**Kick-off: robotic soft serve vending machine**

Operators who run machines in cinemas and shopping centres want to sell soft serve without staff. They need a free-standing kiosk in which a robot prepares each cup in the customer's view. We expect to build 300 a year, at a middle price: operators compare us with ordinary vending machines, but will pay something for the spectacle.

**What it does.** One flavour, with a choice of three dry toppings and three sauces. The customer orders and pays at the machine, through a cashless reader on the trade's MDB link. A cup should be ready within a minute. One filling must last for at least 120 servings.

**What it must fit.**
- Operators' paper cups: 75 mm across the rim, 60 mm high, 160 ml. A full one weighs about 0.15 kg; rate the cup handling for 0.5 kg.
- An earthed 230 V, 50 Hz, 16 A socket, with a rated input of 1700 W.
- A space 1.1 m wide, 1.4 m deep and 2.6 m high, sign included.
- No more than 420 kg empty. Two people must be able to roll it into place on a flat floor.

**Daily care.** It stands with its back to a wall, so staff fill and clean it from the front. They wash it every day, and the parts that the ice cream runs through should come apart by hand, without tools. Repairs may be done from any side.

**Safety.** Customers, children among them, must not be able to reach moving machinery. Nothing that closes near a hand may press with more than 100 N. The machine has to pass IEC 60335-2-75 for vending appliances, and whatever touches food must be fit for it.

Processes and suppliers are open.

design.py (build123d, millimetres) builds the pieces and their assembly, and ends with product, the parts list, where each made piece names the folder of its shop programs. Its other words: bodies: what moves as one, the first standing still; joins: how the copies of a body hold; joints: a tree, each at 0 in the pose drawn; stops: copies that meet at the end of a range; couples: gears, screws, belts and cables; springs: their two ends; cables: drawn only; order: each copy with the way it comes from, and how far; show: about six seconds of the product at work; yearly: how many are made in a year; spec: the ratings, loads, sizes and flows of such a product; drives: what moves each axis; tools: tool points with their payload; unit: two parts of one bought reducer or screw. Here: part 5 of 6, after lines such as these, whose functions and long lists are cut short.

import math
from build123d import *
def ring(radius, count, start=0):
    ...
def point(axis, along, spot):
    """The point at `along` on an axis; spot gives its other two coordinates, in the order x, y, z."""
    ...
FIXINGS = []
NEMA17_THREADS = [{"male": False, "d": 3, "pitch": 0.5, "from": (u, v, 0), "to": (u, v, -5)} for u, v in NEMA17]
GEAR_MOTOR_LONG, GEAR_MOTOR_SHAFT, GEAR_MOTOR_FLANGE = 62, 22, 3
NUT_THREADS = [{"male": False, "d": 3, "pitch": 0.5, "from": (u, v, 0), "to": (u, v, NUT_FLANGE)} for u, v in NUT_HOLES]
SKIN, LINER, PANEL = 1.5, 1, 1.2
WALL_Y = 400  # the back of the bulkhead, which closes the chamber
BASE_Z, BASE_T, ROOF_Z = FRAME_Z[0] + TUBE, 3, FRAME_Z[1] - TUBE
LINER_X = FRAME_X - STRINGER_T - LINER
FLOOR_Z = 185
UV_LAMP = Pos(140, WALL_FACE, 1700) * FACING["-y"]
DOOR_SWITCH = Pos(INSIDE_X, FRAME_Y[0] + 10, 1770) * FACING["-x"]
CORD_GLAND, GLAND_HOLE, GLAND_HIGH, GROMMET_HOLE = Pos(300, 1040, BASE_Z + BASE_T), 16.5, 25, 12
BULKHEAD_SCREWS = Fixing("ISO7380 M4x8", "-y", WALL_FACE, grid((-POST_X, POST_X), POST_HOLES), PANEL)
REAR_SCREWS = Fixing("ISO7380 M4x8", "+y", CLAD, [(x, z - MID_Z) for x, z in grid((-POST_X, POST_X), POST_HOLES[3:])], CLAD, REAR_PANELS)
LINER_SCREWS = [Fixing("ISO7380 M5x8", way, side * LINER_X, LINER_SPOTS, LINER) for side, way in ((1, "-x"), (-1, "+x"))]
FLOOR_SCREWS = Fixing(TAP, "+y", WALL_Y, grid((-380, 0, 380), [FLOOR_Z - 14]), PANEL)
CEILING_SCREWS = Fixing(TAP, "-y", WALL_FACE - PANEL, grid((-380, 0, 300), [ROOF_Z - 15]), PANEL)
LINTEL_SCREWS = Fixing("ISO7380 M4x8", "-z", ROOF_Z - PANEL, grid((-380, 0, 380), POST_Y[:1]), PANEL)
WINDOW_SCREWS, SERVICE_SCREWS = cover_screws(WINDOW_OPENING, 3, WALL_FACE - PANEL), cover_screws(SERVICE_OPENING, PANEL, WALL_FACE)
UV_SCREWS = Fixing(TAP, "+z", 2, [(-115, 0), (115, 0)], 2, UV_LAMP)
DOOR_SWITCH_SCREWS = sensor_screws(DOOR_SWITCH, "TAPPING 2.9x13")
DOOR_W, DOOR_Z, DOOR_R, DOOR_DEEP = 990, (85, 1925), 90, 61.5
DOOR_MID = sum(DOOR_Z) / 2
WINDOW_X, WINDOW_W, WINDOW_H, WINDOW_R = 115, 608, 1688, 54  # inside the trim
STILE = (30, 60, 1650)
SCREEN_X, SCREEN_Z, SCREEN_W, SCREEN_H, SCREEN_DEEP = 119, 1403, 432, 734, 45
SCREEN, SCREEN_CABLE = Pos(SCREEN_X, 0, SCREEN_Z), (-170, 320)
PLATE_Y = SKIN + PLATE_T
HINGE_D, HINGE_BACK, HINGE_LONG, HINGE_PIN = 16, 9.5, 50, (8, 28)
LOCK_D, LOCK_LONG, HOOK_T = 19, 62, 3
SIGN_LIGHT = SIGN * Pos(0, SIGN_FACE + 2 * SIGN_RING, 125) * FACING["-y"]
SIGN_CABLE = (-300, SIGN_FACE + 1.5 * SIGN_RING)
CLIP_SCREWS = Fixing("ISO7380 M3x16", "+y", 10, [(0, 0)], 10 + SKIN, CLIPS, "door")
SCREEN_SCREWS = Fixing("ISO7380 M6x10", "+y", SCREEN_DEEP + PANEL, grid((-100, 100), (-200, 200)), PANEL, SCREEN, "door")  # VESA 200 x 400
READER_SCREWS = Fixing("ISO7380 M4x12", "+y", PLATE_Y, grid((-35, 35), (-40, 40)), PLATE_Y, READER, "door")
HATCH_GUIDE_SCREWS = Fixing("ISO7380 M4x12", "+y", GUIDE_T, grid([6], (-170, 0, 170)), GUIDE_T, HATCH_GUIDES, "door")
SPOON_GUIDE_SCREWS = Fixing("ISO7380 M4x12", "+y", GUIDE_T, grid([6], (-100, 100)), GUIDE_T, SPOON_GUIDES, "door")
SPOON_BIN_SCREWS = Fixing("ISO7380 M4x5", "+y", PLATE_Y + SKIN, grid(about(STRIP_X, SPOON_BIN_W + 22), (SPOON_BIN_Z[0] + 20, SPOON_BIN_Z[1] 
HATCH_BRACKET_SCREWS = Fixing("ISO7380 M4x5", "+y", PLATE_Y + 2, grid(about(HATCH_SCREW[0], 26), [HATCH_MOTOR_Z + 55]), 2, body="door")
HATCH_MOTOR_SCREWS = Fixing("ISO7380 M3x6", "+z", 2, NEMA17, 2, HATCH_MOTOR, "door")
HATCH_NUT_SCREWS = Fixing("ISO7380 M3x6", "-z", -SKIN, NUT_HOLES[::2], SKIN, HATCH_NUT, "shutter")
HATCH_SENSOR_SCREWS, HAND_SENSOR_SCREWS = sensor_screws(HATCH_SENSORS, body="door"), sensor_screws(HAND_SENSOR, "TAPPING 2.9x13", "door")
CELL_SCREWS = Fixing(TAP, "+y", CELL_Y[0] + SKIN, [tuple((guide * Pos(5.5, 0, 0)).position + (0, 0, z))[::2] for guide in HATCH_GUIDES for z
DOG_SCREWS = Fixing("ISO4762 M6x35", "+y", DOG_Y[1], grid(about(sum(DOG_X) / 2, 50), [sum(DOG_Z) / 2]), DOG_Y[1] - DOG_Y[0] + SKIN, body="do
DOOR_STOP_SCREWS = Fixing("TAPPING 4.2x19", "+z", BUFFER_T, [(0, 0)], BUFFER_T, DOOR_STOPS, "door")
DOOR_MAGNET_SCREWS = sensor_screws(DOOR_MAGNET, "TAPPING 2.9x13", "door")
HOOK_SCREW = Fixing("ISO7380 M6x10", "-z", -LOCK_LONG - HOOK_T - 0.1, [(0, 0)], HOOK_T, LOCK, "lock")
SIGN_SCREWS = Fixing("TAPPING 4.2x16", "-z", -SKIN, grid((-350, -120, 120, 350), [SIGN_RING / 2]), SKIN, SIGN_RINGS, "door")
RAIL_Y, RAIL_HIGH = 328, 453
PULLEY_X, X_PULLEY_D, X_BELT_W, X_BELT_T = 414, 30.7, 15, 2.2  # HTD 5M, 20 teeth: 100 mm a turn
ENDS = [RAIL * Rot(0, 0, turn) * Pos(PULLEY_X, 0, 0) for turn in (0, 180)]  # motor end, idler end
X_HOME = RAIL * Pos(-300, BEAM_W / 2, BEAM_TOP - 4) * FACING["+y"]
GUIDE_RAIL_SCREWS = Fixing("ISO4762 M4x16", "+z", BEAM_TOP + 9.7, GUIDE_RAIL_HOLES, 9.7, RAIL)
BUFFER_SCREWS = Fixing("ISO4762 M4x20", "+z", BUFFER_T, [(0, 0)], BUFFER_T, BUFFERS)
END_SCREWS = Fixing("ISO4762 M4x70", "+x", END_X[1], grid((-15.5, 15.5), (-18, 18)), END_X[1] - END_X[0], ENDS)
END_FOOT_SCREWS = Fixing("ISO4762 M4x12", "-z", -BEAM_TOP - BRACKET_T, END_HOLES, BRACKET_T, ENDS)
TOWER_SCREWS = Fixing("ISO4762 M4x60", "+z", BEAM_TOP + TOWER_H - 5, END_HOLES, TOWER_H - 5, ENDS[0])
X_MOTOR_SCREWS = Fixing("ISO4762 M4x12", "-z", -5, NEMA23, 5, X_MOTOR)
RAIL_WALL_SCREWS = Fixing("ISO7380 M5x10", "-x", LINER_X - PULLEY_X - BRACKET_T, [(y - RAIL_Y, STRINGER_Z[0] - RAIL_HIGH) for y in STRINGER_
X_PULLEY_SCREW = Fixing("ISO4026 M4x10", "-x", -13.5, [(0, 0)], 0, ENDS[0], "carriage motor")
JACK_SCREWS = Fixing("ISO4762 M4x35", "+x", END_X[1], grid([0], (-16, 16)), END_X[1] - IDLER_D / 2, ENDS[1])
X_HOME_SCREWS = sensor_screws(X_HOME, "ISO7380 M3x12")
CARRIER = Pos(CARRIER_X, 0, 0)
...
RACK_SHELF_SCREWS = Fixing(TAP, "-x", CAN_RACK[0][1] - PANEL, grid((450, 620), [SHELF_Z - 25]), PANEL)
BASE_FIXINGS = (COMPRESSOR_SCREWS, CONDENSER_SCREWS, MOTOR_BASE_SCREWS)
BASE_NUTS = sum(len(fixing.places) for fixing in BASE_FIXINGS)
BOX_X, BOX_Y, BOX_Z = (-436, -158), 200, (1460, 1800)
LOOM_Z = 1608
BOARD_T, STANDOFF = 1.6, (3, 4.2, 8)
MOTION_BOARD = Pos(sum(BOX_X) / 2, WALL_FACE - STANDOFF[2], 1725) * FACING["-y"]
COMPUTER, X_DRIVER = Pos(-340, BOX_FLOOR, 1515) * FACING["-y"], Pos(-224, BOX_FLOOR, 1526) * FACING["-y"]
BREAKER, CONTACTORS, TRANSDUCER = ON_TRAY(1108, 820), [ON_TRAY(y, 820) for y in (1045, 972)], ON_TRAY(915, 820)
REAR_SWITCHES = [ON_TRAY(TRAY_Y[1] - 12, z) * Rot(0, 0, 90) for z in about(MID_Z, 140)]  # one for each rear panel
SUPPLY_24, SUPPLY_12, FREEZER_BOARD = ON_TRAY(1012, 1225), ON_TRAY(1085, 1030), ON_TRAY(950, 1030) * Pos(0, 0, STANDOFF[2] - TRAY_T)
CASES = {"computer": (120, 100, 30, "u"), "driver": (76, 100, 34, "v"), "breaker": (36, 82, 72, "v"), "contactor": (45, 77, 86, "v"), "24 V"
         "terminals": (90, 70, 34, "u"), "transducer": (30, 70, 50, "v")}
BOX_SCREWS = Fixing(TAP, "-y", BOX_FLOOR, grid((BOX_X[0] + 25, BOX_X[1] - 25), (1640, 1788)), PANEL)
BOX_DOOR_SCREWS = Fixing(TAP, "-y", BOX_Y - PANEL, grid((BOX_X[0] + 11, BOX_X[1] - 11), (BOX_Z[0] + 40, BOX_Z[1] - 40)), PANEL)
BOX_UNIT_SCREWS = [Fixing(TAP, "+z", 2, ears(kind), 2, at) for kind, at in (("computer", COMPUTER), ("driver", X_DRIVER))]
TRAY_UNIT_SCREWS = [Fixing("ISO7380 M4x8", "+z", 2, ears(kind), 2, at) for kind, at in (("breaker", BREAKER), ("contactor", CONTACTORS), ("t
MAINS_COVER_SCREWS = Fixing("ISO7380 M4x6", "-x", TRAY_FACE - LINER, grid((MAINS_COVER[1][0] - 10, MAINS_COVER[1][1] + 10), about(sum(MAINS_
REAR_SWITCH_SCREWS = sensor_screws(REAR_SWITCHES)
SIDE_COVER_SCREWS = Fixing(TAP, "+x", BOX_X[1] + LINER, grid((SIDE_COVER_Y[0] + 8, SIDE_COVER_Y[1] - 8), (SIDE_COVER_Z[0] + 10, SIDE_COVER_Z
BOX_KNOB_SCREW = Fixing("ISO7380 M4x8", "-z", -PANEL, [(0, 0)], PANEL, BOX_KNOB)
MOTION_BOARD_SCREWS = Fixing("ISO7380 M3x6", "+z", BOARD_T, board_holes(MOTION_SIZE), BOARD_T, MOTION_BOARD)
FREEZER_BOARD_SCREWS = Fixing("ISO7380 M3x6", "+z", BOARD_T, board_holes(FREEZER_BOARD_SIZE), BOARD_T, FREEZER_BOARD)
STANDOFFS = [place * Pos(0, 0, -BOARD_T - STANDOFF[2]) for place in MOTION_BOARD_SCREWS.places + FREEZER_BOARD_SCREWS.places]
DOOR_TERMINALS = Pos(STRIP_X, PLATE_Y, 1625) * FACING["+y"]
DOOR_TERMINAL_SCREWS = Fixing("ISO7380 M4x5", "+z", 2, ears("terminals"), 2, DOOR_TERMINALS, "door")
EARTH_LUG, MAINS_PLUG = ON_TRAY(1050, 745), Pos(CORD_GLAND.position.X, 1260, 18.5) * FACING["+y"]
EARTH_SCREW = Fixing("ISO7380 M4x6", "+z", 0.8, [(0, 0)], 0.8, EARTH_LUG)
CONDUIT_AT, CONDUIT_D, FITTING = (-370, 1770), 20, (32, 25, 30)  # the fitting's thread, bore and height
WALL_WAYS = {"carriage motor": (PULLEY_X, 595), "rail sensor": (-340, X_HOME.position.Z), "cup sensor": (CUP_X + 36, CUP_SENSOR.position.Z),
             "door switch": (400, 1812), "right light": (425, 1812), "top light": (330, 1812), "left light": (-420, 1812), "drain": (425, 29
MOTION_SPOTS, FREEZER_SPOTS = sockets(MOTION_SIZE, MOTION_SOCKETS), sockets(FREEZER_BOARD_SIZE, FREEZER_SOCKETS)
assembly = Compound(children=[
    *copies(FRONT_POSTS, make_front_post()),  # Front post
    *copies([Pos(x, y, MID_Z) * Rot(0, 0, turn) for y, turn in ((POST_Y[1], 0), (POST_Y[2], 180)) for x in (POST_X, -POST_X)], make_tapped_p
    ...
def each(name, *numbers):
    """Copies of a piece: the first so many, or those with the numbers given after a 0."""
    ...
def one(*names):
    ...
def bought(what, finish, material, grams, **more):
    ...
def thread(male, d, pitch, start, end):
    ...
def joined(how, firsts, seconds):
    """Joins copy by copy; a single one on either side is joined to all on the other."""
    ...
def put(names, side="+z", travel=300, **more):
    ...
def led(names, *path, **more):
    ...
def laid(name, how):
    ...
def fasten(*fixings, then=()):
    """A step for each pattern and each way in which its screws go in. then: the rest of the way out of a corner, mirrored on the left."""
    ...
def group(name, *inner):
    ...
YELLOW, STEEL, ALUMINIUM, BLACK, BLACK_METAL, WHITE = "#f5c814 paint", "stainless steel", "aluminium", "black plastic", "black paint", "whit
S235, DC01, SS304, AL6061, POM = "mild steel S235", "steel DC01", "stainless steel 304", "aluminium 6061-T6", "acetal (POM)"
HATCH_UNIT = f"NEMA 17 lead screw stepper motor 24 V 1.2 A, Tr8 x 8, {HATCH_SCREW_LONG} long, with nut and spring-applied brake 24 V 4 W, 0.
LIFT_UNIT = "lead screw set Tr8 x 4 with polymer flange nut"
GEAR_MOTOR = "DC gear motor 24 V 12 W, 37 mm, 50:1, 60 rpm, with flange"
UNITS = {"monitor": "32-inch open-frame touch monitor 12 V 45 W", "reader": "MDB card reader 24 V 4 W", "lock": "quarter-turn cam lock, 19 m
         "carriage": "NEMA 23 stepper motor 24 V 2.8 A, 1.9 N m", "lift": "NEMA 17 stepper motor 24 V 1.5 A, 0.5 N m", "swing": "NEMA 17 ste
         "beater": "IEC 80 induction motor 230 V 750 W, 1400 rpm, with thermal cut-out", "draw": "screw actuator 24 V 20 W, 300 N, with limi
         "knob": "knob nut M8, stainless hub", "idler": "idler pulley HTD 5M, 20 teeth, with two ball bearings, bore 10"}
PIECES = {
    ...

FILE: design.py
    "Lock body": bought(UNITS["lock"], "chrome", "zinc", 70, threads=[thread(True, LOCK_D, 1, (0, 0, -20), (0, 0, -LOCK_LONG))]),
    "Lock barrel": bought(UNITS["lock"], "chrome", "zinc", 45, threads=[thread(False, 6, 1, (0, 0, -LOCK_LONG - HOOK_T - 0.1), (0, 0, 11 - LOCK_LONG - 0.1))]),
    "Lock nut": bought("lock nut M19 x 1", "zinc steel", "steel", 7, threads=[thread(False, LOCK_D, 1, (0, 0, -SKIN - STILE[0]), (0, 0, -SKIN - STILE[0] - 4))]),
    "Hatch stator": bought(HATCH_UNIT, BLACK_METAL, "steel", 330, threads=NEMA17_THREADS),
    "Hatch screw": bought(HATCH_UNIT, STEEL, "stainless steel", 140),
    "Hatch nut": bought(HATCH_UNIT, "brass", "brass", 12, threads=NUT_THREADS),
    "Proximity sensor": bought("flat inductive proximity sensor 24 V, NPN, range 5 mm", BLACK, "PBT", 8),
    "Shutter switch": bought("flat fail-safe inductive switch 24 V 0.1 A, PNP, range 5 mm", BLACK, "PBT", 8),
    "Safety edge": bought("pressure-sensitive safety edge 24 V, normally closed, 152 long, self-adhesive", "black rubber", "rubber EPDM", 28),
    "Light sensor": bought("diffuse photoelectric sensor 24 V, NPN, background suppression set from 5 to 200 mm", BLACK, "PBT", 8),
    "Safety switch": bought("magnetic safety switch 24 V 0.5 A, range 20 mm", WHITE, "PBT", 8),
    "Door magnet": bought("magnet for the safety switch, in a tall case", WHITE, "PBT", 20),
    "Panel magnet": bought("self-adhesive magnet for the safety switch, in a tall case", WHITE, "PBT", 20),
    "Head magnet": bought("nickel-plated neodymium magnet 6 x 6", "chrome", "steel", 1.3),
    "Guide rail": bought("profile rail 15 mm, 715 long", STEEL, "hardened steel", 1040),
    "Guide block": bought("sealed ball guide block for 15 mm profile rail", STEEL, "hardened steel", 180, threads=SADDLE_SCREWS.threads(6)),
    "Rail pulley": bought("timing pulley HTD 5M, 20 teeth, bore 8", ALUMINIUM, "aluminium", 35, threads=[thread(False, 4, 0.7, (-15.3, 0, 0), (-4, 0, 0))]),
    "Idler pulley": bought(UNITS["idler"], ALUMINIUM, "aluminium", 30),
    "Idler sleeve": bought(UNITS["idler"], STEEL, "steel", 16),
    "Rail belt": bought("timing belt HTD 5M, 15 wide", "black rubber", "rubber", 95),
    "Coupling": bought("clamp coupling 25 x 30, bores 8", ALUMINIUM, "aluminium", 32),
    "Carriage stator": bought(UNITS["carriage"], "#9aa0a6 paint", "steel", 720),
    "Carriage rotor": bought(UNITS["carriage"], STEEL, "steel", 330),
    "Lift rail": bought("miniature profile rail 12 mm, 245 long", STEEL, "hardened steel", 160),
    "Lift block": bought("ball guide block for 12 mm miniature rail", STEEL, "hardened steel", 54, threads=SLIDER_SCREWS.threads(4)),
    "Lift screw": bought(LIFT_UNIT, STEEL, "stainless steel", 140),
    "Lift nut": bought(LIFT_UNIT, BLACK, POM, 3),
    "Screw collar": bought("shaft collar, bore 8", STEEL, "steel", 8, threads=[thread(False, 3, 0.5, (8, 0, FOOT_Z[1] + 4.5), (4, 0, FOOT_Z[1] + 4.5))]),
    **{name: bought(f"timing pulley GT2, 20 teeth, bore {hole}", ALUMINIUM, "aluminium", 6, threads=[thread(False, 3, 0.5, (8, 0, LIFT_PULLEY_Z + 12.5), (hole / 2, 0, LIFT_PULLEY_Z + 12.5))])
       for name, hole in (("Screw pulley", 8), ("Motor pulley", 5))},
    "Lift belt": bought("timing belt GT2, 6 wide, 130 long", "black rubber", "rubber", 2),
    "Lift stator": bought(UNITS["lift"], BLACK_METAL, "steel", 270, threads=NEMA17_THREADS),
    "Lift rotor": bought(UNITS["lift"], STEEL, "steel", 100),
    "Swing motor": bought(UNITS["swing"], BLACK_METAL, "steel", 400, threads=SWING_SCREWS.threads(7)),
    "Swing output": bought(UNITS["swing"], STEEL, "steel", 80),
    "Cup": bought("paper cup 160 ml, rim 75", "#7ad0d8 paint", "card", 6, prop=True),
    "Long coiled cable": bought("retractile coiled cable, 14 cores, polyurethane", "black rubber", "TPU", 110),
    "Short coiled cable": bought("retractile coiled cable, 7 cores, polyurethane", "black rubber", "TPU", 55),
    "Shaft seal": bought("food-grade V-ring face seal for a 20 mm shaft", "black rubber", "rubber NBR", 5),
    "Key": bought("parallel key DIN 6885 A 6 x 6 x 25", STEEL, "steel", 7),
    "End washer": bought("washer 8.4 x 30 x 3", "zinc steel", "steel", 15),
    "Big pulley": bought("ribbed belt pulley PJ8, 280, bore 20", ALUMINIUM, "aluminium", 1300),
    "Small pulley": bought("ribbed belt pulley PJ8, 40, bore 19", STEEL, "steel", 290, threads=[thread(False, 6, 1, (0, 20, -20), (0, 20, -9.5))]),
    "Ribbed belt": bought("ribbed belt PJ8", "black rubber", "rubber", 110),
    "Beater stator": bought(UNITS["beater"], "#4a6a8a paint", "aluminium", 8500),
    "Beater rotor": bought(UNITS["beater"], STEEL, "steel", 3300),
    "Insulation": bought("two-part rigid polyurethane foam, poured in a jig", "#e8dca0 plastic", "foam", 500),
    "Level probe": bought("mix level probe with thermistor, M10 boss", STEEL, "stainless steel", 50, threads=[thread(True, 10, 1.5, (0, 0, 0), (0, 0, -12))]),
    "Cylinder probe": bought("NTC thermistor probe 10 k, 6 x 40", STEEL, "stainless steel", 8),
    "Gear motor": bought(GEAR_MOTOR, "zinc steel", "steel", 170),
    "Gear motor output": bought(GEAR_MOTOR, STEEL, "steel", 45),
    "Knob hub": bought(UNITS["knob"], STEEL, "stainless steel", 55, threads=[thread(False, 8, 1.25, (0, 0, 0), (0, 0, 22))]),
    "Knob grip": bought(UNITS["knob"], BLACK, "PA6", 5),
    "Draw actuator": bought(UNITS["draw"], ALUMINIUM, "aluminium", 620),
    "Actuator rod": bought(UNITS["draw"], STEEL, "stainless steel", 90),
    "Keypad": bought("sealed keypad with display 24 V 2 W", WHITE, "PC", 260),
    "Compressor": bought("hermetic compressor 230 V 750 W on rubber mounts, with overload and pressure switch", BLACK_METAL, "steel", 22000),
    "Condenser": bought("finned air-cooled condenser 480 x 420", ALUMINIUM, "aluminium", 7500, threads=[t for f in (FAN_SCREWS, *DUCT_SCREWS) for t in f.threads(12, CONDENSER)]),
    "Fan case": bought(UNITS["fan"], BLACK_METAL, "steel", 2400),
    "Fan rotor": bought(UNITS["fan"], ALUMINIUM, "aluminium", 600),
    "Drier": bought("copper filter drier", "copper", "copper", 70),
    "Solenoid valve": bought("refrigerant solenoid valve 24 V 8 W", "brass", "brass", 230),
    "Handle": bought("bow handle, 96 centres", BLACK, "PA6", 25, threads=HANDLE_SCREWS[0].threads(10)),
    "Box knob": bought("mushroom knob 28, M4", BLACK, "PA6", 9, threads=BOX_KNOB_SCREW.threads(10)),
    "Pump": bought("peristaltic pump 24 V 6 W", WHITE, "ABS", 150),
    "Can": bought("HDPE can 2 L", WHITE, "HDPE", 120),
    "Computer": bought("four-core vending computer with modem, HDMI, USB and MDB, 12 V 10 W", BLACK_METAL, "aluminium", 380),
    "Cable bush": bought("nylon cable bush, 6 bore x 8 long, for an 8 mm hole", BLACK, "PA6", 1),
    "Door terminals": bought("junction box with keyed plugs for 24 V and 12 V, and couplers for HDMI, USB and MDB", "grey plastic", "ABS", 110),
    "Stepper driver": bought("stepper driver 24 V 4.2 A", BLACK_METAL, "aluminium", 280),
    "Breaker": bought("two-pole residual-current breaker and main switch 230 V 16 A, 30 mA, IP20", WHITE, "PA6", 220),
    "Contactor": bought("contactor 230 V 12 A, 24 V coil, IP20", "grey plastic", "PA6", 350),
    "Current transducer": bought("self-powered AC current transducer 230 V 10 A, 0 to 5 V, IP20", "grey plastic", "PA6", 110),
    "Motion supply": bought("power supply 230 V to 24 V 350 W, fused, with terminal cover", ALUMINIUM, "aluminium", 760),
    "Screen supply": bought("power supply 230 V to 12 V 100 W, fused, with terminal cover", ALUMINIUM, "aluminium", 340),
}

BODIES = {
    "cabinet": [],
    "door": one("Door skin", "Right rim", "Left rim", "Hinge stile", "Lock stile", "Door plate", "Glass", "Monitor", "Touch panel", "Screen case", "Reader base", "Reader bezel", "Lock body", "Lock nut",
                "Hatch bracket", "Delivery cell", "Door magnet", "Hatch stator", "Spoon bin", "Sign face", "Sign back", "Cable bush", "Door terminals",
                "Door back", "Door sill", "Dog pad", "Door dog", "Screen seal", "Shutter switch")
    + each("Buffer", 0, 4, 5) + each("Hinge socket", 3) + each("Window trim", 2) + each("Glass clip", 8) + each("Hatch guide", 2)
    + each("Spoon guide", 2) + each("Sign ring", 2) + ["Short light strip-2", "Proximity sensor-2", "Light sensor-2"],
    "lock": one("Lock barrel", "Lock hook"),
    "shutter": one("Shutter", "Safety edge", "Small grommet", "Hatch nut"),
    "hatch screw": one("Hatch screw"),
    "spoon flap": one("Spoon flap"),
    "carriage": one("Guide block", "Saddle", "Home flag", "Back plate", "Belt block", "Belt clamp", "Upright", "Foot plate", "Lift rail", "Top block", "Outer ring 688", "Lift belt", "Lift stator", "Motor cover", "Junction cover")
    + each("Cover wall", 2) + each("Dowel", 6) + each("Grommet", 3) + each("Gland", 0, 3, 4) + each("Gland nut", 0, 3, 4) + ["Outer ring 608-3", "Buffer-3", "Light sensor-3", "Short coiled cable-1"],
    "carriage motor": one("Carriage rotor", "Coupling", "Drive shaft", "Rail pulley", "E-clip") + each("Inner ring 608", 2),
    "idler": one("Idler pulley"),
    "lift": one("Lift block", "Slider", "Lift nut", "Lift plate", "Lift housing", "Swing motor") + ["Light sensor-4", "Gland-5", "Gland nut-5"],
    "lift screw": one("Lift screw", "Screw collar", "Screw pulley", "Inner ring 688") + ["Inner ring 608-3"],
    "lift motor": one("Lift rotor", "Motor pulley"),
    "arm": one("Swing output", "Arm hub", "Cup arm", "Cup"),
    "piston": one("Piston", "Actuator rod") + each("Piston O-ring", 2),
    "beater": one("Beater shaft", "Beater helix", "Pusher", "Shaft seal", "Beater spindle", "Bearing spacer", "Key", "Big pulley", "End washer")
    + each("Spider", 6) + each("Scraper blade", 6) + each("Inner ring 6204", 2),
    "beater motor": one("Beater rotor", "Small pulley"),
    "agitator": ["Gear motor output-5", "Agitator shaft-1", "Paddle-1"],
    "fan": one("Fan rotor"),
    "cup motor": ["Gear motor output-4", "Cup pinion-1"],
    "ring gear": one("Ring gear"),
    **{f"cam {k}": [f"Cup cam-{k}"] for k in range(1, 7)},
    **{f"auger {k}": [f"Gear motor output-{k}", f"Auger dog-{k}", f"Auger hub-{k}", f"Auger-{k}", f"E-clip-{k + 1}"] for k in range(1, 4)},
}
for fixing in FIXINGS:
    if fixing.body != "cabinet":
        BODIES[fixing.body] += fixing.copies

GROMMETS = each("Grommet", len(CARRIER_GROMMETS) + len(WALL_WAYS))
POSTS = [[f"Front post-{k}", f"Tapped post-{k}", f"Tapped post-{k + 2}"] for k in (1, 2)]  # right and left, from the front
JOINS = [
    # The frame is MIG welded, and the skins are stitch welded to it from inside.
    *[j for side in POSTS for j in joined("weld", ["Cross rail-1", "Cross rail-2", "Cross rail-3"], side) + joined("weld", ["Lintel-1", "Cross rail-6", "Cross rail-7"], side)],
    *[j for k, side in enumerate(POSTS, 1) for post in side[:2] for j in joined("weld", each("Short rail", 0, k, k + 2) + each("Stringer", 0, 3 * k - 2, 3 * k - 1, 3 * k), [post])],
    *[j for k, side in enumerate(POSTS, 1) for post in side[1:] for j in joined("weld", each("Long rail", 0, *range(k, 8, 2)), [post])],
    *[j for rail in each("Cross rail", 0, 4, 5) for j in joined("weld", [rail], each("Long rail", 0, 3, 4) + ["Deck-1"])],
    *joined("weld", ["Cross rail-8"], each("Long rail", 2) + ["Base plate-1"]),
    *joined("weld", each("Caster plate", 4), each("Cross rail", 0, 1, 3)), *joined("weld", each("Caster plate", 4), ["Short rail-1", "Long rail-1", "Short rail-2", "Long rail-2"]),
    *joined("weld", ["Base plate-1"], ["Cross rail-2", "Cross rail-3", "Long rail-1", "Long rail-2"]), *joined("weld", ["Mains tray-1"], ["Long rail-3", "Long rail-7"]),
    *[j for k, side in enumerate(POSTS, 1) for j in joined("weld", [f"Side skin-{k}"], side)], *joined("weld", ["Roof-1"], ["Lintel-1", "Cross rail-6", "Cross rail-7"]),
    *joined("weld", each("Hinge pin", 3), ["Side skin-2"]), ["Keeper-1", "Front post-1", "weld"],
    *joined("glue", each("Door gasket", 2) + each("Cross gasket", 2), each("Side skin", 2) + one("Cross rail", "Lintel")),
    *joined("glue", each("Long light strip", 2), each("Liner", 2)), ["Short light strip-1", "Ceiling-1", "glue"],
    *joined("press", each("Knob grip", 4), each("Knob hub", 4)), ["Reader bezel-1", "Reader base-1", "glue"],
    *joined("weld", each("Tray end", 2), ["Drip tray-1"]), *joined("press", each("Panel stud", 8), ["Bulkhead-1"]), ["Bin pad-1", "Topping panel-1", "glue"],
    *joined("glue", each("Panel magnet", 2), each("Rear panel", 2)),
    ["Drip tray-1", "Chamber floor-1", "rests"], *joined("snap", GROMMETS, each("Cover wall", 2) + one("Junction cover", *["Bulkhead"] * len(WALL_WAYS))),
    *joined("weld", each("Cover wall", 2), one("Motor cover", "Junction cover")),
    # Door: laser welds on the seams that show, TIG on the hinges.
    *joined("weld", ["Door skin-1"], one("Right rim", "Left rim", "Door plate", "Hinge stile", "Lock stile")), ["Right rim-1", "Lock stile-1", "weld"], ["Left rim-1", "Hinge stile-1", "weld"],
    *[j for back in one("Door back", "Door sill") for j in joined("weld", [back], one("Right rim", "Left rim", "Hinge stile", "Lock stile"))],
    *joined("weld", ["Dog pad-1"], one("Door sill", "Left rim")), ["Safety edge-1", "Shutter-1", "glue"], ["Small grommet-1", "Shutter-1", "snap"],
    *joined("weld", each("Hinge socket", 3), ["Hinge stile-1"]), ["Glass-1", "Door skin-1", "glue"], ["Cable bush-1", "Left rim-1", "glue"],
    ["Sign face-1", "Sign ring-1", "glue"], ["Sign ring-1", "Sign ring-2", "glue"], ["Sign back-1", "Sign ring-2", "glue"], ["Short light strip-2", "Sign back-1", "glue"],
    # Rail and carrier. The shafts are drawn at the bearings' bore, here and on the beater; their light interference is left off
    *joined("press", each("Outer ring 608", 3), one("End block", "End block", "Foot plate")), ["Outer ring 688-1", "Top block-1", "press"],
    *joined("press", each("Inner ring 608", 3), one("Drive shaft", "Drive shaft", "Lift screw")), ["Inner ring 688-1", "Lift screw-1", "press"], *joined("press", each("Dowel", 6), ["Upright-1"]),
    *joined("clamp", ["Coupling-1"], one("Drive shaft", "Carriage rotor")), *joined("snap", each("E-clip", 4), ["Drive shaft-1", *each("Auger hub", 3)]), ["Cup-1", "Cup arm-1", "rests"],
    # Freezer: TIG welds, ground smooth where the mix wets them.
    *joined("weld", ["Cylinder-1"], one("Face plate", "Cylinder helix", "Rear cover")), *joined("weld", ["Jacket-1"], one("Face plate", "Freezer front", "Rear cover")),
    *joined("weld", ["Feed pipe-1"], one("Rear cover", "Hopper")), *joined("weld", ["Hopper-1"], each("Hopper end", 2) + ["Hopper deck-1"]), ["Hopper coil-1", "Hopper-1", "solder"],
    ["Insulation-1", "Hopper-1", "glue"], ["Cylinder probe-1", "Rear cover-1", "glue"], ["Air tube-1", "Hopper-1", "rests"], ["Filler cap-1", "Hopper lid-1", "rests"],
    ["Hopper lid-1", "Hopper deck-1", "rests"], ["Paddle-1", "Agitator shaft-1", "weld"], ["Beater bush-1", "Head-1", "press"], ["Head magnet-1", "Head-1", "glue"],
    *joined("press", each("Outer ring 6204", 2), ["Bearing housing-1"]), *joined("press", each("Inner ring 6204", 2), ["Beater spindle-1"]),
    *joined("weld", each("Spider", 6) + ["Pusher-1"], ["Beater shaft-1"]), *joined("weld", each("Spider", 6), ["Beater helix-1"]), ["Control lid-1", "Control box-1", "rests"],
    # The refrigerant joints are brazed with a torch, and the hopper's coil is soft soldered
    *joined("solder", ["Discharge line-1"], one("Compressor", "Condenser")), ["Drier-1", "Condenser-1", "solder"],
    # Dispensers; the spouts are spin welded into the bins.
    ["Cup pinion-1", "Gear motor output-4", "press"], ["Tube collar-1", "Separator cover-1", "rests"], ["Cup tube-1", "Separator cover-1", "rests"],
    *joined("weld", each("Spout", 3), each("Topping bin", 3)), *joined("weld", each("Auger", 3), each("Auger hub", 3)), *joined("rests", each("Topping bin", 3), ["Topping shelf-1"]),
    *joined("rests", ["Bin lid-1"], each("Topping bin", 3)), *joined("rests", one("Topping lid", "Funnel"), ["Topping box-1"]),
    *joined("weld", each("Nozzle", 5) + ["Topping outlet-1"], ["Outlet block-1"]), *joined("rests", each("Can", 3), ["Can rack-1"]),
    *joined("press", each("Clinch nut", 6), ["Left freezer side-1"] * 3 + ["Right freezer side-1"] * 3),
    *joined("press", each("Base nut", BASE_NUTS), ["Base plate-1"]), *joined("weld", each("Weld nut", 8), ["Motor plate-1"]),
    *joined("press", each("Standoff", 10), ["Electrical box-1"] * 6 + ["Mains tray-1"] * 4),
]

FRONT, REAR, TOP = 700, 1000, 2000  # from inside the cabinet to outside it
ORDER = [
    put(each("Front post", 2) + each("Tapped post", 4)),
    put(each("Cross rail", 3), "-z"), put(each("Short rail", 2) + each("Long rail", 2), "-z"), put(each("Caster plate", 4) + ["Cross rail-8"], "-z"),
    group("base", put("Base plate-1"), put(each("Base nut", BASE_NUTS), "-z")), put("@base", "+z", TOP),
    put(each("Stringer", 3) + each("Long rail", 0, 3, 5, 7) + ["Short rail-3"], "+x"), put(each("Stringer", 0, 4, 5, 6) + each("Long rail", 0, 4, 6) + ["Short rail-4"], "-x"),
    put(each("Cross rail", 0, 4, 5), "+z", TOP), put("Deck-1", "+z", TOP), led("Mains tray-1", (-20, 0, 0), (0, 0, TOP)), put(["Lintel-1", "Cross rail-6", "Cross rail-7"]),
    put("Side skin-1", "+x"), put("Side skin-2", "-x"), put("Roof-1"), put(each("Hinge pin", 3), "-x"), led("Keeper-1", (-20, 0, 0), (0, -200, 0)),
    put(each("Caster", 4), "-z"), put(each("Door gasket", 2) + each("Cross gasket", 2), "-y"),
    group("bulkhead", put("Bulkhead-1"), put(each("Panel stud", 8), "+y")),
    led("@bulkhead", (-54, 0, 0), (0, -FRONT, 0), turn={"at": (LINER_X, WALL_Y, 0), "axis": (0, 0, 1), "angle": 26}),
    led("Liner-1", (-60, 0, 0), (0, -FRONT, 0)), led("Liner-2", (35, 0, 0), (0, -FRONT, 0)),

    led("Chamber floor-1", (-45, 0, 0), (0, -FRONT, 0), turn={"at": (LINER_X, 0, FLOOR_Z), "axis": (0, 1, 0), "angle": 32}),
    *fasten(BULKHEAD_SCREWS, *LINER_SCREWS, then=[(-60, 0, 0), (0, -FRONT, 0)]), *fasten(FLOOR_SCREWS),
    put(GROMMETS[3:] + ["Gland-2"], "-y", FRONT), put("Gland nut-2", "+y", REAR),
    group("ceiling", put("Ceiling-1"), put("Short light strip-1", "-z")), led("@ceiling", (0, 0, -20), (0, -FRONT, 0)), *fasten(CEILING_SCREWS, LINTEL_SCREWS),
    put("Safety switch-1", "-y"), *fasten(DOOR_SWITCH_SCREWS, then=[(0, -100, 0)]),
    # Mains gear and the machinery on the base
    led(each("Standoff", 0, 7, 8, 9, 10), (-20, 0, 0), (0, REAR, 0)),
    led(one("Breaker", "Current transducer", "Motion supply", "Screen supply", "Freezer board") + each("Contactor", 2) + each("Safety switch", 0, 3, 4), (-20, 0, 0), (0, REAR, 0)),
    *fasten(*TRAY_UNIT_SCREWS, FREEZER_BOARD_SCREWS, REAR_SWITCH_SCREWS),
    led("Earth lug-1", (-20, 0, 0), (0, REAR, 0)), *fasten(EARTH_SCREW), led("Gland-1", (0, 0, 20), (0, REAR, 0)), put("Gland nut-1", "-z"), put("Mains plug-1", "+y"),
    put(each("Pillar", 4), "-y", FRONT), *fasten(PILLAR_REAR_SCREWS),
    put("Motor base-1", "+y", REAR), *fasten(MOTOR_BASE_SCREWS),
    group("beater motor", put("Motor plate-1"), put(each("Weld nut", 8), "-z"), put(one("Beater stator", "Beater rotor")), *fasten(MOTOR_SCREWS), put("Small pulley-1", "+y"), *fasten(SMALL_PULLEY_SCREW)),
    put("@beater motor", "+y", REAR), *fasten(*TENSION_SCREWS),
    # Freezer
    group("hopper", put("Hopper-1"), put("Hopper end-1", "-y"), put("Hopper end-2", "+y"), put("Hopper deck-1"), put("Hopper coil-1", "-z")),
    group("bearing unit", put("Bearing housing-1"), put(one("Outer ring 6204", "Inner ring 6204"), "-y"), put("Beater spindle-1", "-y"), put("Bearing spacer-1", "+y"),
          put(["Outer ring 6204-2", "Inner ring 6204-2"], "+y"), put("Key-1")),
    group("left side", put("Left freezer side-1"), led(each("Clinch nut", 3), (0, 0, 5), (40, 0, 0))),
    group("right side", put("Right freezer side-1"), led(each("Clinch nut", 0, 4, 5, 6), (0, 0, 5), (-40, 0, 0))),
    group("freezer", put("Cylinder-1"), put("Face plate-1", "-y"), put("Cylinder helix-1", "+y"), put("Jacket-1", "+y"), put("Freezer front-1", "+y"), put("Rear cover-1", "+y"), put("Feed pipe-1"),
          put("@hopper"), laid("Insulation-1", "poured"), put("Cylinder probe-1", "+x"), put("Bearing plate-1", "+y"), put("@bearing unit", "+y"), *fasten(BEARING_SCREWS),
          put(each("Solenoid valve", 2), "-z"), *fasten(VALVE_SCREWS), put("@right side", "+x"), put("@left side", "-x"), *fasten(FRONT_SCREWS, *BEARING_PLATE_SCREWS, HOPPER_DECK_SCREWS),
          put("Air tube-1")),
    put("@freezer", "+y", REAR), *fasten(FREEZER_SCREWS, then=[(0, 0, -50), (0, REAR, 0)]),
    led("Big pulley-1", (0, 42, 0), (0, 0, 60), (0, REAR, 0)), put("End washer-1", "+y", REAR), *fasten(PULLEY_SCREW), laid("Ribbed belt-1", "threaded"),
    led("Mains cover-1", (-130, 0, 0), (0, REAR, 0)), *fasten(MAINS_COVER_SCREWS),
    group("agitator", put("Agitator shaft-1"), put("Paddle-1", "-z")),
    group("lid", put("Hopper lid-1"), put(["Gear motor-5", "Gear motor output-5"]), *fasten(AGITATOR_MOTOR_SCREWS), put("@agitator", "-z"), *fasten(AGITATOR_SCREW, then=[(0, 0, -40), (300, 0, 0)]),
          put(one("Level probe", "Filler cap")), put("Probe nut-1", "-z")),
    led("@lid", (0, 0, 255), (0, -FRONT, 0)),
    put("Compressor-1", "+y", REAR), *fasten(COMPRESSOR_SCREWS), led("Discharge line-1", (0, 0, 14), (0, REAR, 0)),
    group("condenser", put("Condenser-1"), put("Drier-1"), put(one("Fan case", "Fan rotor"), "-y"), *fasten(FAN_SCREWS), put("Air duct-1"), *fasten(*DUCT_SCREWS)),
    put("@condenser", "+y", REAR), *fasten(CONDENSER_SCREWS),
    # Toppings and sauces
    group("toppings", put("Topping shelf-1"), put("Auger plate-1", "+y"), *fasten(AUGER_PLATE_SCREWS), *[put([f"Gear motor-{k}", f"Gear motor output-{k}"], "+y") for k in (1, 2, 3)],
          *fasten(AUGER_MOTOR_SCREWS), put(each("Auger dog", 3), "-y"), *fasten(*AUGER_SCREWS)),
    put("@toppings", "+y", REAR), *fasten(SHELF_WALL_SCREWS, SHELF_SIDE_SCREWS), put("Can rack-1", "+y", REAR), *fasten(CAN_RACK_SCREWS, RACK_SHELF_SCREWS, then=[(0, 0, 150), (0, REAR, 0)]),
    put(each("Pump", 3), "-y", FRONT), *fasten(PUMP_SCREWS), put("Pump box-1", "-y", FRONT), *fasten(PILLAR_SCREWS),
    group("topping box", put("Topping box-1"), put("Funnel-1")), put("@topping box", "-y", FRONT), *fasten(TOPPING_BOX_SCREWS),
    group("outlets", put("Outlet block-1"), put(each("Nozzle", 5) + ["Topping outlet-1"])), led("@outlets", (0, 0, -10), (0, -FRONT, 0)), *fasten(OUTLET_SCREWS),
    # Bins, cans and panels go in from the front, by hand, as they do at each filling
    *[step for k in (1, 2, 3) for step in (group(f"auger {k}", put(f"Auger hub-{k}"), put(f"Auger-{k}", "-y")),
                                            group(f"bin {k}", put(f"Topping bin-{k}"), put(f"Spout-{k}", "-y"), put(f"@auger {k}", "-y", 400), put(f"E-clip-{k + 1}", "-x")),
                                            led(f"@bin {k}", (0, -BIN_SLIDE, 0), (0, 0, BIN_LIFT), (0, -FRONT, 0)))],
    led("Bin lid-1", (0, 0, 20), (0, -FRONT, 0)), led(each("Can", 3), (0, 0, 190), (0, -FRONT, 0)),
    group("topping panel", put("Topping panel-1"), put("Topping window-1", "-y"), *fasten(WINDOW_SCREWS), put("Bin pad-1", "+y")), put("@topping panel", "-y", FRONT),
    put(one("Hopper panel", "Service panel", "UV lamp", "Light sensor"), "-y", FRONT), put(each("Knurled nut", 8), "-y", FRONT), *fasten(SERVICE_SCREWS, UV_SCREWS, CUP_SENSOR_SCREWS),
    group("topping lid", put("Topping lid-1"), put("Handle-1"), *fasten(HANDLE_SCREWS[0])), led("@topping lid", (0, 0, 20), (0, -FRONT, 0)),
    # Cup separator
    group("separator cover", put("Separator cover-1"), put(["Gear motor-4", "Gear motor output-4"]), *fasten(CUP_MOTOR_SCREWS), put("Cup pinion-1", "-z"), put("Tube collar-1")),
    group("separator", put("Separator base-1"), put(each("Cup cam", 6)), put("Ring gear-1"), put("@separator cover"), *fasten(SEPARATOR_SCREWS), put("Cup bracket-1", "-z"), *fasten(SEPARATOR_FOOT_SCREWS),
          put("Cup tube-1"), put("Tube holder-1", "+z", 800), put("Tube holder-2")),
    group("fascia", put("Fascia-1"), put("Shroud-1", "-y"), *fasten(SHROUD_SCREWS)), put("@fascia", "-y", FRONT), *fasten(FASCIA_SCREWS),
    led("@separator", (0, -100, 0), (-50, 0, 0), (0, -FRONT, 0)), *fasten(CUP_BRACKET_SCREWS), *fasten(TUBE_HOLDER_SCREWS, then=[(0, 0, -30), (-100, 0, 0), (0, -FRONT, 0)]),
    # Beater, head and draw valve
    group("beater", put("Beater helix-1"), put(each("Spider", 0, 1, 3, 5), "-x"), put(each("Spider", 0, 2, 4, 6), "+x"), put("Beater shaft-1", "+y", 400), put("Pusher-1", "-z"),
          put("Shaft seal-1", "+y"), put(each("Scraper blade", 0, 1, 3, 5), "-x"), put(each("Scraper blade", 0, 2, 4, 6), "+x")),
    put("@beater", "-y", FRONT), put(each("Head stud", 4) + ["Safety switch-2"], "-y", FRONT), *fasten(HEAD_SWITCH_SCREWS),
    group("piston", put("Piston-1"), put("Piston O-ring-2", "-z"), put("Piston O-ring-1", "-z")),
    group("head", put("Head-1"), put(one("Head O-ring", "Beater bush"), "+y"), put("Head magnet-1"), put("Star nozzle-1", "-z"), *fasten(NOZZLE_SCREWS), put("@piston")), put("@head", "-y", FRONT),
    *[put([f"Knob hub-{k}", f"Knob grip-{k}"], "-y", FRONT) for k in range(1, 5)],
    led(one("Draw actuator", "Actuator rod"), (0, 0, 25), (0, -FRONT, 0)), *fasten(ACTUATOR_SCREWS, PISTON_SCREW),
    group("control box", put("Control box-1"), put("Keypad-1", "-y"), *fasten(KEYPAD_SCREWS)), put("@control box", "-y", FRONT), *fasten(CONTROL_BOX_SCREWS),
    group("control lid", put("Control lid-1"), put("Handle-2"), *fasten(HANDLE_SCREWS[1])), led("@control lid", (0, 0, 20), (0, -FRONT, 0)),
    group("electrical box", put("Electrical box-1"), put(each("Standoff", 6), "+y"), put(one("Motion board", "Computer", "Stepper driver"), "-y"), *fasten(MOTION_BOARD_SCREWS),
          put("Side cover-1", "+x"), *fasten(SIDE_COVER_SCREWS)),
    put("@electrical box", "-y", FRONT), *fasten(BOX_SCREWS, *BOX_UNIT_SCREWS),
    group("box door", put("Box door-1"), put(one("Conduit fitting", "Box knob"), "-y"), put("Conduit nut-1", "+y"), *fasten(BOX_KNOB_SCREW)), put("@box door", "-y", FRONT), *fasten(BOX_DOOR_SCREWS),
    # Carrier and rail, built on the bench
    group("spindle", put("Slider-1"), put(one("Lift screw", "Lift nut"), "-z", 500), *fasten(LIFT_NUT_SCREWS), put("Screw collar-1", "-z"), *fasten(COLLAR_SCREW)),
    group("foot", put("Foot plate-1"), put(["Outer ring 608-3", "Inner ring 608-3"]), put(one("Lift stator", "Lift rotor")), *fasten(LIFT_MOTOR_SCREWS)),
    group("top", put("Top block-1"), put(one("Outer ring 688", "Inner ring 688"), "-z")),
    group("swing", put("Lift plate-1"), put(one("Swing motor", "Swing output"), "-z"), *fasten(SWING_SCREWS), put("Light sensor-4"), *fasten(SWING_HOME_SCREWS),
          put("Arm hub-1"), *fasten(HUB_SCREW), put("Cup arm-1"), *fasten(ARM_SCREWS)),
    group("Junction cover", put("Junction cover-1"), put("Cover wall-2", "+x"), put("Gland-3", "+y"), led("Gland nut-3", (0, -8, 0), (0, 0, -100)), put("Grommet-2", "+x"), put("Grommet-3")),
    group("Motor cover", put("Motor cover-1"), put("Cover wall-1", "-x"), put("Gland-4", "+x"), led("Gland nut-4", (-8, 0, 0), (0, 0, -100)), put("Grommet-1", "-x")),
    group("Lift housing", put("Lift housing-1"), put("Gland-5", "+x"), led("Gland nut-5", (-8, 0, 0), (0, 0, 200))),
    group("carrier", put("Upright-1"), put(each("Dowel", 2), "-z"), put(each("Dowel", 0, 3, 4), "-y"),
          put(["Lift rail-1", "Light sensor-3"], "-y"), put("Buffer-3", "-y"), *fasten(MINI_RAIL_SCREWS, LOW_STOP_SCREWS, LIFT_HOME_SCREWS), put("Lift block-1"),
          put("@spindle", "-y"), put("@foot", "-z"), *fasten(FOOT_SCREWS), put(one("Screw pulley", "Motor pulley"), "-z"), *fasten(SPINDLE_PULLEY_SCREW, MOTOR_PULLEY_SCREW), laid("Lift belt-1", "wound"),
          put("@top"), put(each("Dowel", 0, 5, 6), "+y"), *fasten(TOP_BLOCK_SCREWS), put("@Motor cover", "+z", 500), put("@Junction cover", "+z", 500), *fasten(FOOT_COVER_SCREWS),
          put("Back plate-1", "+y"), *fasten(UPRIGHT_SCREWS), put("@swing", "-y"), *fasten(SLIDER_SCREWS), put("@Lift housing", "-y"), *fasten(*HOUSING_SCREWS)),
    # The upper bearing is pressed onto the drive shaft by its inner ring, and into the block by its outer ring.
    # The lower one goes in last, under a flat ring that bears on both its rings, with block and shaft backed.
    group("drive shaft", put("Drive shaft-1"), put(["Outer ring 608-2", "Inner ring 608-2"], "-z")),
    group("end 1", put("End block-1"), put("Rail pulley-1", "-y"), put("@drive shaft"), put(one("Outer ring 608", "Inner ring 608"), "-z"), put("E-clip-1", "-x"), *fasten(X_PULLEY_SCREW)),
    group("end 2", put("Idler block-1"), put(one("Idler pulley", "Idler sleeve"), "-y"), put("Idler shaft-1"), *fasten(JACK_SCREWS)),
    group("rail", put("Beam-1"), put("Guide rail-1"), *fasten(GUIDE_RAIL_SCREWS), put("Guide block-1", "-x"), put("@end 1", "+x"), put("@end 2", "-x"), *fasten(END_SCREWS),
          put(each("Buffer", 2)), *fasten(BUFFER_SCREWS), put("Proximity sensor-1", "+y"), *fasten(X_HOME_SCREWS), put("Coupling-1"), put("Coupling housing-1"), *fasten(TOWER_SCREWS),
          put(one("Carriage stator", "Carriage rotor")), *fasten(X_MOTOR_SCREWS), put("Belt clamp-1", "-y"), laid("Rail belt-1", "wound"), put("Belt block-1", "-y"), *fasten(CLAMP_SCREWS),
          put("Saddle-1"), *fasten(SADDLE_SCREWS), put("Home flag-1", "+y"), *fasten(FLAG_SCREWS), put("@carrier", "-y"), *fasten(BACK_SCREWS, BELT_BLOCK_SCREWS)),
    led("Rail bracket-1", (-60, 0, 0), (0, -FRONT, 0)), led("@rail", (0, 0, 8), (0, -60, 0), (-30, 0, 0), (0, -FRONT, 0), turn={"at": ENDS[0].position, "axis": (0, 0, 1), "angle": 24}),
    led("Rail bracket-2", (0, 0, -20), (60, 0, 0), (0, -FRONT, 0)),
    *fasten(RAIL_WALL_SCREWS, END_FOOT_SCREWS, then=[(-15, 0, 0), (0, 0, -60), (-30, 0, 0), (0, -FRONT, 0)]),
    laid("Long coiled cable-1", "threaded"), laid("Short coiled cable-1", "threaded"), led("Cup-1", (0, 0, 60), (0, -200, 0)),
    led("Long light strip-1", (-60, 0, 0), (0, -FRONT, 0)), led("Long light strip-2", (60, 0, 0), (0, -FRONT, 0)),
    group("drip tray", put("Drip tray-1"), put("Tray end-1", "-x"), put("Tray end-2", "+x")), led("@drip tray", (-30, 0, 0), (0, -FRONT, 0)),
    # Door
    group("sign", put("Sign ring-1"), put("Sign ring-2", "+y"), put("Sign back-1", "+y"), put("Short light strip-2", "-y"), put("Sign face-1", "-y")),
    group("shutter", put("Shutter-1"), put("Safety edge-1", "+y"), put("Small grommet-1")),
    group("cell", put("Delivery cell-1"), put("Light sensor-2", "-y"), *fasten(HAND_SENSOR_SCREWS, then=[(0, -100, 0)])),
    group("door", put("Door skin-1"), put("Right rim-1", "+y"), put("Left rim-1", "+y"), put(one("Hinge stile", "Lock stile", "Door plate", "Dog pad"), "+y"),
          put(one("Door back", "Door sill") + each("Hinge socket", 3), "+y"),
          put("Window trim-1", "-y"), put("Window trim-2", "-y"), put("Glass-1", "+y"), put(each("Glass clip", 8), "+y"), *fasten(CLIP_SCREWS), laid("Screen seal-1", "wound"),
          put(one("Monitor", "Touch panel"), "-y"), put("Screen case-1", "+y"), *fasten(SCREEN_SCREWS), put(one("Reader base", "Reader bezel"), "-y"), *fasten(READER_SCREWS),
          put(["Shutter switch-1", "Proximity sensor-2", "Spoon flap-1"], "+y"), *fasten(HATCH_SENSOR_SCREWS),
          put(["Door magnet-1", "Buffer-4", "Buffer-5"], "+y"), *fasten(DOOR_MAGNET_SCREWS, DOOR_STOP_SCREWS, then=[(-30, 0, 0), (0, 100, 0)]),
          put(each("Hatch guide", 0, 1), "+y"), led("@shutter", (-8, 0, 0), (0, 100, 0)), put(each("Hatch guide", 0, 2) + each("Spoon guide", 2), "+y"), *fasten(HATCH_GUIDE_SCREWS, SPOON_GUIDE_SCREWS),
          put("Hatch bracket-1", "+y"), *fasten(HATCH_BRACKET_SCREWS), led(one("Hatch stator", "Hatch screw", "Hatch nut"), (0, 0, 10), (0, 100, 0)), *fasten(HATCH_MOTOR_SCREWS, HATCH_NUT_SCREWS),
          put("@cell", "+y"), *fasten(CELL_SCREWS), put(one("Spoon bin", "Door terminals"), "+y"), *fasten(SPOON_BIN_SCREWS, DOOR_TERMINAL_SCREWS), put(one("Lock body", "Lock barrel"), "+x"),
          led("Lock nut-1", (-38, 0, 0), (0, 100, 0)), led("Lock hook-1", (-5, 0, 0), (0, 100, 0)),
          *fasten(HOOK_SCREW), put("Cable bush-1"), put("@sign"), *fasten(SIGN_SCREWS, then=[(0, 0, DOOR_MID + WINDOW_H / 2 - DOOR_Z[1]), (0, 100, 0)])),
    led("@door", (0, 0, HINGE_PIN[1] + 7), (0, -300, 0)), led("Door dog-1", (0, 0, -30), (0, -200, 0)), *fasten(DOG_SCREWS, then=[(0, 0, -40), (0, -200, 0)]),
    *[step for k in (1, 2) for step in (group(f"rear panel {k}", put(f"Rear panel-{k}"), put(f"Panel magnet-{k}", "-y")), put(f"@rear panel {k}", "+y"))], *fasten(REAR_SCREWS),
]


def cable(d, finish, *way):
    """Straights between corners, which are rounded. A body's name puts the corners after it on that body."""
    body, corners, through = "cabinet", [], []
    for item in way:
        if isinstance(item, str):
            body = item
        else:
            corners.append((body, Vector(item)))
    for k, (body, at) in enumerate(corners):
        into, out = ((corners[b][1] - corners[b - 1][1]).normalized() for b in (max(k, 1), min(k + 1, len(corners) - 1)))
        back = 3.6 * d * math.tan(math.radians(into.get_angle(out)) / 2)
        through += [[body, at - into * back, into], [body, at + out * back, out]][:1 + (back > 0.5)]
    return {"d": d, "finish": finish, "through": through}


def on(place, *points):
    return [(place * Pos(*p)).position for p in points]


def terminal(place, kind, u, end, out):
    """From a terminal at one end of a bought unit, straight out to that height above its foot."""
    _, h, deep, _ = CASES[kind]
    return on(place, (u, end * (h / 2 - 6), 0.7 * deep), (u, end * (h / 2 - 6), out))


def motion_socket(name, out):
    return on(MOTION_BOARD, (*MOTION_SPOTS[name], BOARD_T + 6), (*MOTION_SPOTS[name], out))


def freezer_socket(name, out=45):
    return on(FREEZER_BOARD, (*FREEZER_SPOTS[name], BOARD_T + 6), (*FREEZER_SPOTS[name], out))


def lane(name):
    """The name's own y and z in the loom behind the bulkhead."""
    k = [*MOTION_SPOTS, "carriage motor", "screen"].index(name)
    return WALL_Y + 36 + 9 * (k % 3), 1690 + 9 * (k // 3)


def loom(name, x, end=None, level=None):
    """Up behind the bulkhead at x, across, and through the slot to a socket of the motion board, or to another end."""
    end = end or motion_socket(name, 40 if MOTION_SPOTS[name][1] < 0 else 56)
    (y, z), last = lane(name), end[1]
    return [(x, y, level or z), (last.X, y, level or z), (last.X, y, LOOM_Z), (last.X, last.Y, LOOM_Z), *end[::-1]]


def from_chamber(name, d, *way, end=None, level=None):
    x, z = WALL_WAYS[name]
    return cable(d, GREY, *way, (x, lane(name)[0], z), *loom(name, x, end, level))


def from_tray(name, d, start, end=None):
    return cable(d, GREY, *start, (start[1].X, start[1].Y, lane(name)[1]), *loom(name, start[1].X, end))


def from_freezer(name, d, *way):
    """Along the freezer's right side, or behind it, to its board."""
    end, last = freezer_socket(name), Vector(way[-1])
    return cable(d, GREY, *way, (end[1].X, last.Y, last.Z), *end[::-1])


def from_door(d, u, end, out, *way):
    return cable(d, GREY, "door", *terminal(DOOR_TERMINALS, "terminals", u, end, out), *way)


def from_mains(d, finish, unit, kind, u, out, end):
    """From an upper terminal, up through its notch in the mains cover."""
    return cable(d, finish, *terminal(unit, kind, u, 1, out), *on(unit, (u, 115, out)), *end[::-1])


def from_left(name, d, *way):
    """Up behind the cans, and forward above the room that they and the bins need to come out."""
    k = RISERS.index(name)
    y, level, last = RISER_Y + 9 * k + 37 * name.startswith("auger"), 1470 + 12 * k, Vector(way[-1])
    return cable(d, GREY, *way, (last.X, y, last.Z), (RISER_X, y, last.Z), (RISER_X, y, level), *loom(name, RISER_X, level=level))


def into_conduit(d, start, spot):
    u, v = CONDUIT_AT[0] + spot[0], CONDUIT_AT[1] + spot[1]
    return cable(d, GREY, *start, (u, min(start[1].Y, 270), v), (u, BOX_Y, v))


GREY, MAINS, HOSE = "dark grey rubber", "black rubber", "white rubber"
NOZZLE_TOPS = [place.position + (0, 0, 15) for place in SAUCE_NOZZLES]
SUCTION_X, SUCTION_Y = COMPRESSOR.position.X - STUB_X, HEAD_Y + BARREL_LONG - 9
UNDER_CEILING = ROOF_Z - PANEL - 4
RISERS, RISER_X, RISER_Y = ["rail sensor", "pump 1", "pump 2", "pump 3", "auger 1", "auger 2", "auger 3"], -424, 682
COMPUTER_LEADS = {"12 V": (5, -10), "HDMI": (5, 5), "USB": (4, 20), "MDB": (4, 35)}  # diameter, and place along the computer
CONDUIT_CORES, CONDUIT_END = ring(5.5, 5), DOOR_TERMINALS.position + (-30, 14, -CASES["terminals"][1] / 2)

# Supply rails
#   230 V, 16 A: plug, cord through the gland, residual-current breaker; the earth core ends on its own screw in the mains tray. The plug is the disconnect.
#     Contactor 1 switches compressor and fan (5 A), contactor 2 the beater motor (5 A), whose live core runs through the current transducer.
#   24 V, 14.6 A from the motion supply, by 10 A plugs: motion board (fuse 10 A) and freezer board (fuse 4 A).
#     Each rail that leaves the motion board has a fuse of its own: sensors 1 A, lights 2 A, pumps, UV lamp and brake 2 A, augers and cup motor 3 A, stepper driver 3 A.
#   12 V, 8.3 A from the screen supply: computer, and the monitor (3.75 A) through the computer's terminals and the door's conduit.
# Motion board. The door's safety switch holds relay 1, which feeds every motor of this board. The shutter switch holds relay 2, which feeds carriage, lift and swing:
# they have no power unless the hatch is shut.
#   Carriage motor, 2.8 A: stepper driver on socket "driver", cable "carriage motor".
#   Lift motor, 1.5 A, swing motor, 1.2 A, and their sensors: driver modules and inputs on socket "carrier", the two coiled cables.
#   Hatch motor, set to 0.6 A (60 N), its brake (0.17 A), shutter switch, end sensor, safety edge and hand sensor: driver module, MOSFET and inputs on socket "door", the door's conduit.
#     The edge or the hand sensor opens the hatch again.
#   Cup motor, augers (0.5 A each), pumps (0.25 A each), UV lamp and lights: a MOSFET and a socket each, with a current limit for the augers. Rail and cup sensors: an input each.
#   Monitor (HDMI), touch panel (USB) and card reader (MDB): a lead each from the computer, through the door's conduit. The computer and the freezer board talk to the motion board.
# Freezer board. The door's switch, by way of the link, and the two rear panels' switches hold the relay that feeds beater coil, agitator and draw actuator;
# the head's safety switch lies in the beater's coil too.
#   Contactor coils, refrigerant valves and agitator: a MOSFET and a socket each. Draw actuator, 0.8 A: an H-bridge. Keypad and hopper probe: inputs.
#   Beater current and cylinder probe: an input each. The compressor stops when the current shows that the product is stiff, at the latest when the beater motor draws 680 W, or at -9 C; on standby the probe holds +4 C.
# Each cable is drawn as one strand without its plugs; the leads of the hopper's lid unplug at the lid; the mains cables have three cores, and earth compressor, fan, motor and supplies
CABLES = [
    # Mains
    cable(9, MAINS, MAINS_PLUG.position, (*tuple(CORD_GLAND.position)[:2], MAINS_PLUG.position.Z), CORD_GLAND.position + (0, 0, 380), *on(BREAKER, (0, -160, 106)), *terminal(BREAKER, "breaker", 0, -1, 106)[::-1]),
    cable(3, "green rubber", *on(EARTH_LUG, (-16, 0, 2.5), (-32, 0, 2.5), (-32, 0, 70)), *terminal(BREAKER, "breaker", 12, -1, 70)[::-1]),
    cable(7, MAINS, *terminal(BREAKER, "breaker", 0, 1, 115), *terminal(CONTACTORS[0], "contactor", -11, 1, 115)[::-1]),
    cable(7, MAINS, *terminal(CONTACTORS[0], "contactor", 11, 1, 115), *terminal(CONTACTORS[1], "contactor", -11, 1, 115)[::-1]),
    from_mains(6, MAINS, BREAKER, "breaker", 12, 85, terminal(SUPPLY_12, "12 V", -11, -1, 85)),
    from_mains(6, MAINS, BREAKER, "breaker", -12, 100, terminal(SUPPLY_24, "24 V", -98, -1, 100)),
    cable(7, MAINS, *terminal(CONTACTORS[0], "contactor", -11, -1, 100), *on(CONTACTORS[0], (-11, -240, 100)), (336, 905, 580), (-60, 905, 580), *on(COMPRESSOR, (190, -100, 427), (190, -100, 145), (35, -100, 145))),
    cable(6, MAINS, *terminal(CONTACTORS[0], "contactor", 11, -1, 100), *on(CONTACTORS[0], (11, -220, 100)), (336, 890, 600), *on(FAN, (0, 237, 150), (0, 0, 150), (0, 0, 110))),
    # Beater motor: the live core by way of the transducer, and neutral and earth beside it
    cable(4, MAINS, *terminal(CONTACTORS[1], "contactor", -11, -1, 100), *terminal(TRANSDUCER, "transducer", -8, -1, 100)[::-1]),
    cable(4, MAINS, *terminal(TRANSDUCER, "transducer", 8, -1, 100), *on(TRANSDUCER, (8, -170, 100)), *on(BEATER_MOTOR, (196, -107, 350), (196, -107, 90), (40, -107, 90))),
    cable(6, MAINS, *terminal(CONTACTORS[1], "contactor", 11, -1, 100), *on(CONTACTORS[1], (11, -180, 100)), *on(BEATER_MOTOR, (196, -100, 340), (196, -100, 90), (40, -100, 90))),
    # Low voltage from the tray
    from_tray("24 V", 7, terminal(SUPPLY_24, "24 V", 60, 1, 60)),
    from_tray("screen", 6, terminal(SUPPLY_12, "12 V", 25, 1, 75), terminal(COMPUTER, "computer", -35, 1, 48)),
    from_tray("link", 4, freezer_socket("link", 92)),
    cable(5, GREY, *terminal(SUPPLY_24, "24 V", 24, -1, 68), *freezer_socket("24 V", 62)[::-1]),
    *[from_mains(4, GREY, place, kind, 0, 96, freezer_socket(name, 96))
      for place, kind, name in zip([*CONTACTORS, TRANSDUCER], ("contactor", "contactor", "transducer"), ("compressor", "beater", "beater current"))],
    cable(4, GREY, *on(REAR_SWITCHES[0], (15, 0, 4)), *on(REAR_SWITCHES[1], (-15, 0, 4))),
    cable(4, GREY, *on(REAR_SWITCHES[1], (15, 0, 4), (45, 0, 4), (45, 0, 48), (45, freezer_socket("rear switches")[1].Y - REAR_SWITCHES[1].position.Y, 48)), *freezer_socket("rear switches", 42)[::-1]),
    # Freezer
    from_freezer("draw", 4, *on(FREEZER, (0, -30, ACTUATOR_Z[1]), (0, -30, 278), (0, 35, 278), (0, 35, 150), (-50, 130, 150), (-50, 505, 150))),
    from_freezer("keypad", 4, *on(KEYPAD, (80, 0, 0), (80, 0, -40)), *on(FREEZER, (80, -39, 278), (40, 40, 278), (40, 40, 162), (40, 515, 162))),
    from_freezer("head switch", 4, *on(HEAD_SWITCH, (0, 0, 0), (0, 0, -40), (0, 81, -40), (0, 81, -525))),
    from_freezer("agitator", 4, *on(AGITATOR, (0, 0, -GEAR_MOTOR_LONG), (0, 0, -GEAR_MOTOR_LONG - 25))),
    from_freezer("probe", 4, *on(PROBE, (0, 0, 18), (0, 0, 45))),
    from_freezer("cylinder probe", 3, *on(CYLINDER_PROBE, (0, 0, CYLINDER_PROBE_LONG)), *on(FREEZER, (95, POCKET[1], 0), (95, POCKET[1], 122), (95, 535, 122))),
    *[from_freezer(name, 4, *on(place, (0, 18, 40), (0, z, 40), (0, z, -215))) for name, place, z in zip(("cylinder valve", "hopper valve"), VALVES, (88, 50))],
    # Chamber
    from_chamber("carriage motor", 5, (PULLEY_X, RAIL_Y + 28.2, 595), end=terminal(X_DRIVER, "driver", 28, 1, 52)),
    from_left("rail sensor", 4, X_HOME.position + (-15, 3.5, 0), point("y", X_HOME.position.Y + 3.5, WALL_WAYS["rail sensor"])),
    from_chamber("cup sensor", 4, *on(CUP_SENSOR, (0, -6, 4), (0, -36, 4), (36, -36, 30), (36, 0, 30))),
    from_chamber("cup motor", 4, *on(CUP_MOTOR, (0, 0, -GEAR_MOTOR_LONG)), (CUP_X, CUP_MOTOR.position.Y, 915)),
    from_chamber("UV lamp", 4, *on(UV_LAMP, (105, 0, 20), (150, 0, 20)), level=1780),
    *[from_chamber(name, 4, *start, (x, y, UNDER_CEILING), (x, 345, UNDER_CEILING), (x, 375, z))
      for name, y, start in (("door switch", 150, on(DOOR_SWITCH, (15, 0, 4), (55, 0, 4))), ("top light", 128, [])) for x, z in [WALL_WAYS[name]]],
    *[from_chamber(name, 4, (edge, 120, 1790), (edge, 120, z), (edge, 370, z), (x, 370, z)) for name, edge in (("right light", LINER_X - 4), ("left light", 4 - LINER_X)) for x, z in [WALL_WAYS[name]]],
    *[from_left(f"auger {k}", 4, *on(place, (0, 0, -GEAR_MOTOR_LONG))) for k, place in enumerate(AUGER_MOTORS, 1)],
    *[from_left(f"pump {k}", 4, *on(place, (0, 0, -52))) for k, place in enumerate(PUMPS, 1)],
    cable(4, GREY, *motion_socket("computer", 60), *terminal(COMPUTER, "computer", -25, 1, 67)[::-1]),
    cable(6, GREY, *motion_socket("driver", 64), *terminal(X_DRIVER, "driver", 0, 1, 71)[::-1]),
    # Carrier: up to the long coil, between the coils, and after the short one
    cable(8, MAINS, mouth(LONG_COIL[1]), point("y", lane("carrier")[0], WALL_GLAND), *loom("carrier", WALL_GLAND[0])),
    cable(5, MAINS, "carriage", mouth(LONG_COIL[0]), *on(CARRIER, point("y", 290, JUNCTION_GLAND), (-58, *CROSSING), (-15, *CROSSING),
                                                         (15, CROSSING[0] - 2.5, CROSSING[1]), (45, CROSSING[0] + 2, CROSSING[1]), (64, FOOT_MID, CROSSING[1])), mouth(SHORT_COIL[0])),
    cable(4, GREY, "carriage", *on(CARRIER, (78, FOOT_MID, CROSSING[1]), (62, FOOT_MID + 8, CROSSING[1]), (48, FOOT_MID + 12, FOOT_Z[1] + LIFT_MOTOR_LONG))),
    cable(4, GREY, "carriage", *on(LIFT_HOME, (-15, 0, 3.5)), *on(CARRIER, (*HOME_LEAD, LIFT_HOME.position.Z), (*HOME_LEAD, 340), (-56, 303, 340))),
    cable(5, MAINS, "lift", mouth(SHORT_COIL[1]), *on(CARRIER, (0, *HOUSING_GLAND), (0, HOUSING_GLAND[0], SWING.position.Z - 68))),
    cable(4, GREY, "lift", *on(SWING_HOME, (15, 0, 5)), *on(CARRIER, (*SWING_HOME_LEAD, LIFT_Z[1] + 5), (*SWING_HOME_LEAD, HOUSING_GLAND[1]), (36, HOUSING_GLAND[0] - 3, HOUSING_GLAND[1]))),
    # Door: the motion board's cable and the computer's four leads run through one slit conduit, which hangs in a loop for the hinge, to the junction box
    into_conduit(7, motion_socket("door", 80), CONDUIT_CORES[0]),
    *[into_conduit(d, terminal(COMPUTER, "computer", u, 1, 135), spot) for (d, u), spot in zip(COMPUTER_LEADS.values(), CONDUIT_CORES[1:])],
    cable(CONDUIT_D, MAINS, point("y", BOX_Y, CONDUIT_AT), point("y", 95, CONDUIT_AT), (-255, 115, 1640), (-255, 115, 1480), "door", CONDUIT_END - (0, 0, 110), CONDUIT_END),
    *[from_door(COMPUTER_LEADS[name][0], 30 + z, -1, 60 + z, *on(SCREEN * Pos(0, 0, z), point("y", PLATE_Y + 60, SCREEN_CABLE) - (100, 0, 0), point("y", PLATE_Y + 68, SCREEN_CABLE), point("y", SCREEN_DEEP, SCREEN_CABLE)))
      for name, z in (("12 V", -8), ("HDMI", 0), ("USB", 8))],
    from_door(4, 10, -1, 45, (SIGN_CABLE[0], 45, 1800), (*SIGN_CABLE, 1880), (*SIGN_CABLE, SIGN_LIGHT.position.Z), *on(SIGN_LIGHT, (-250, 0, 4))),
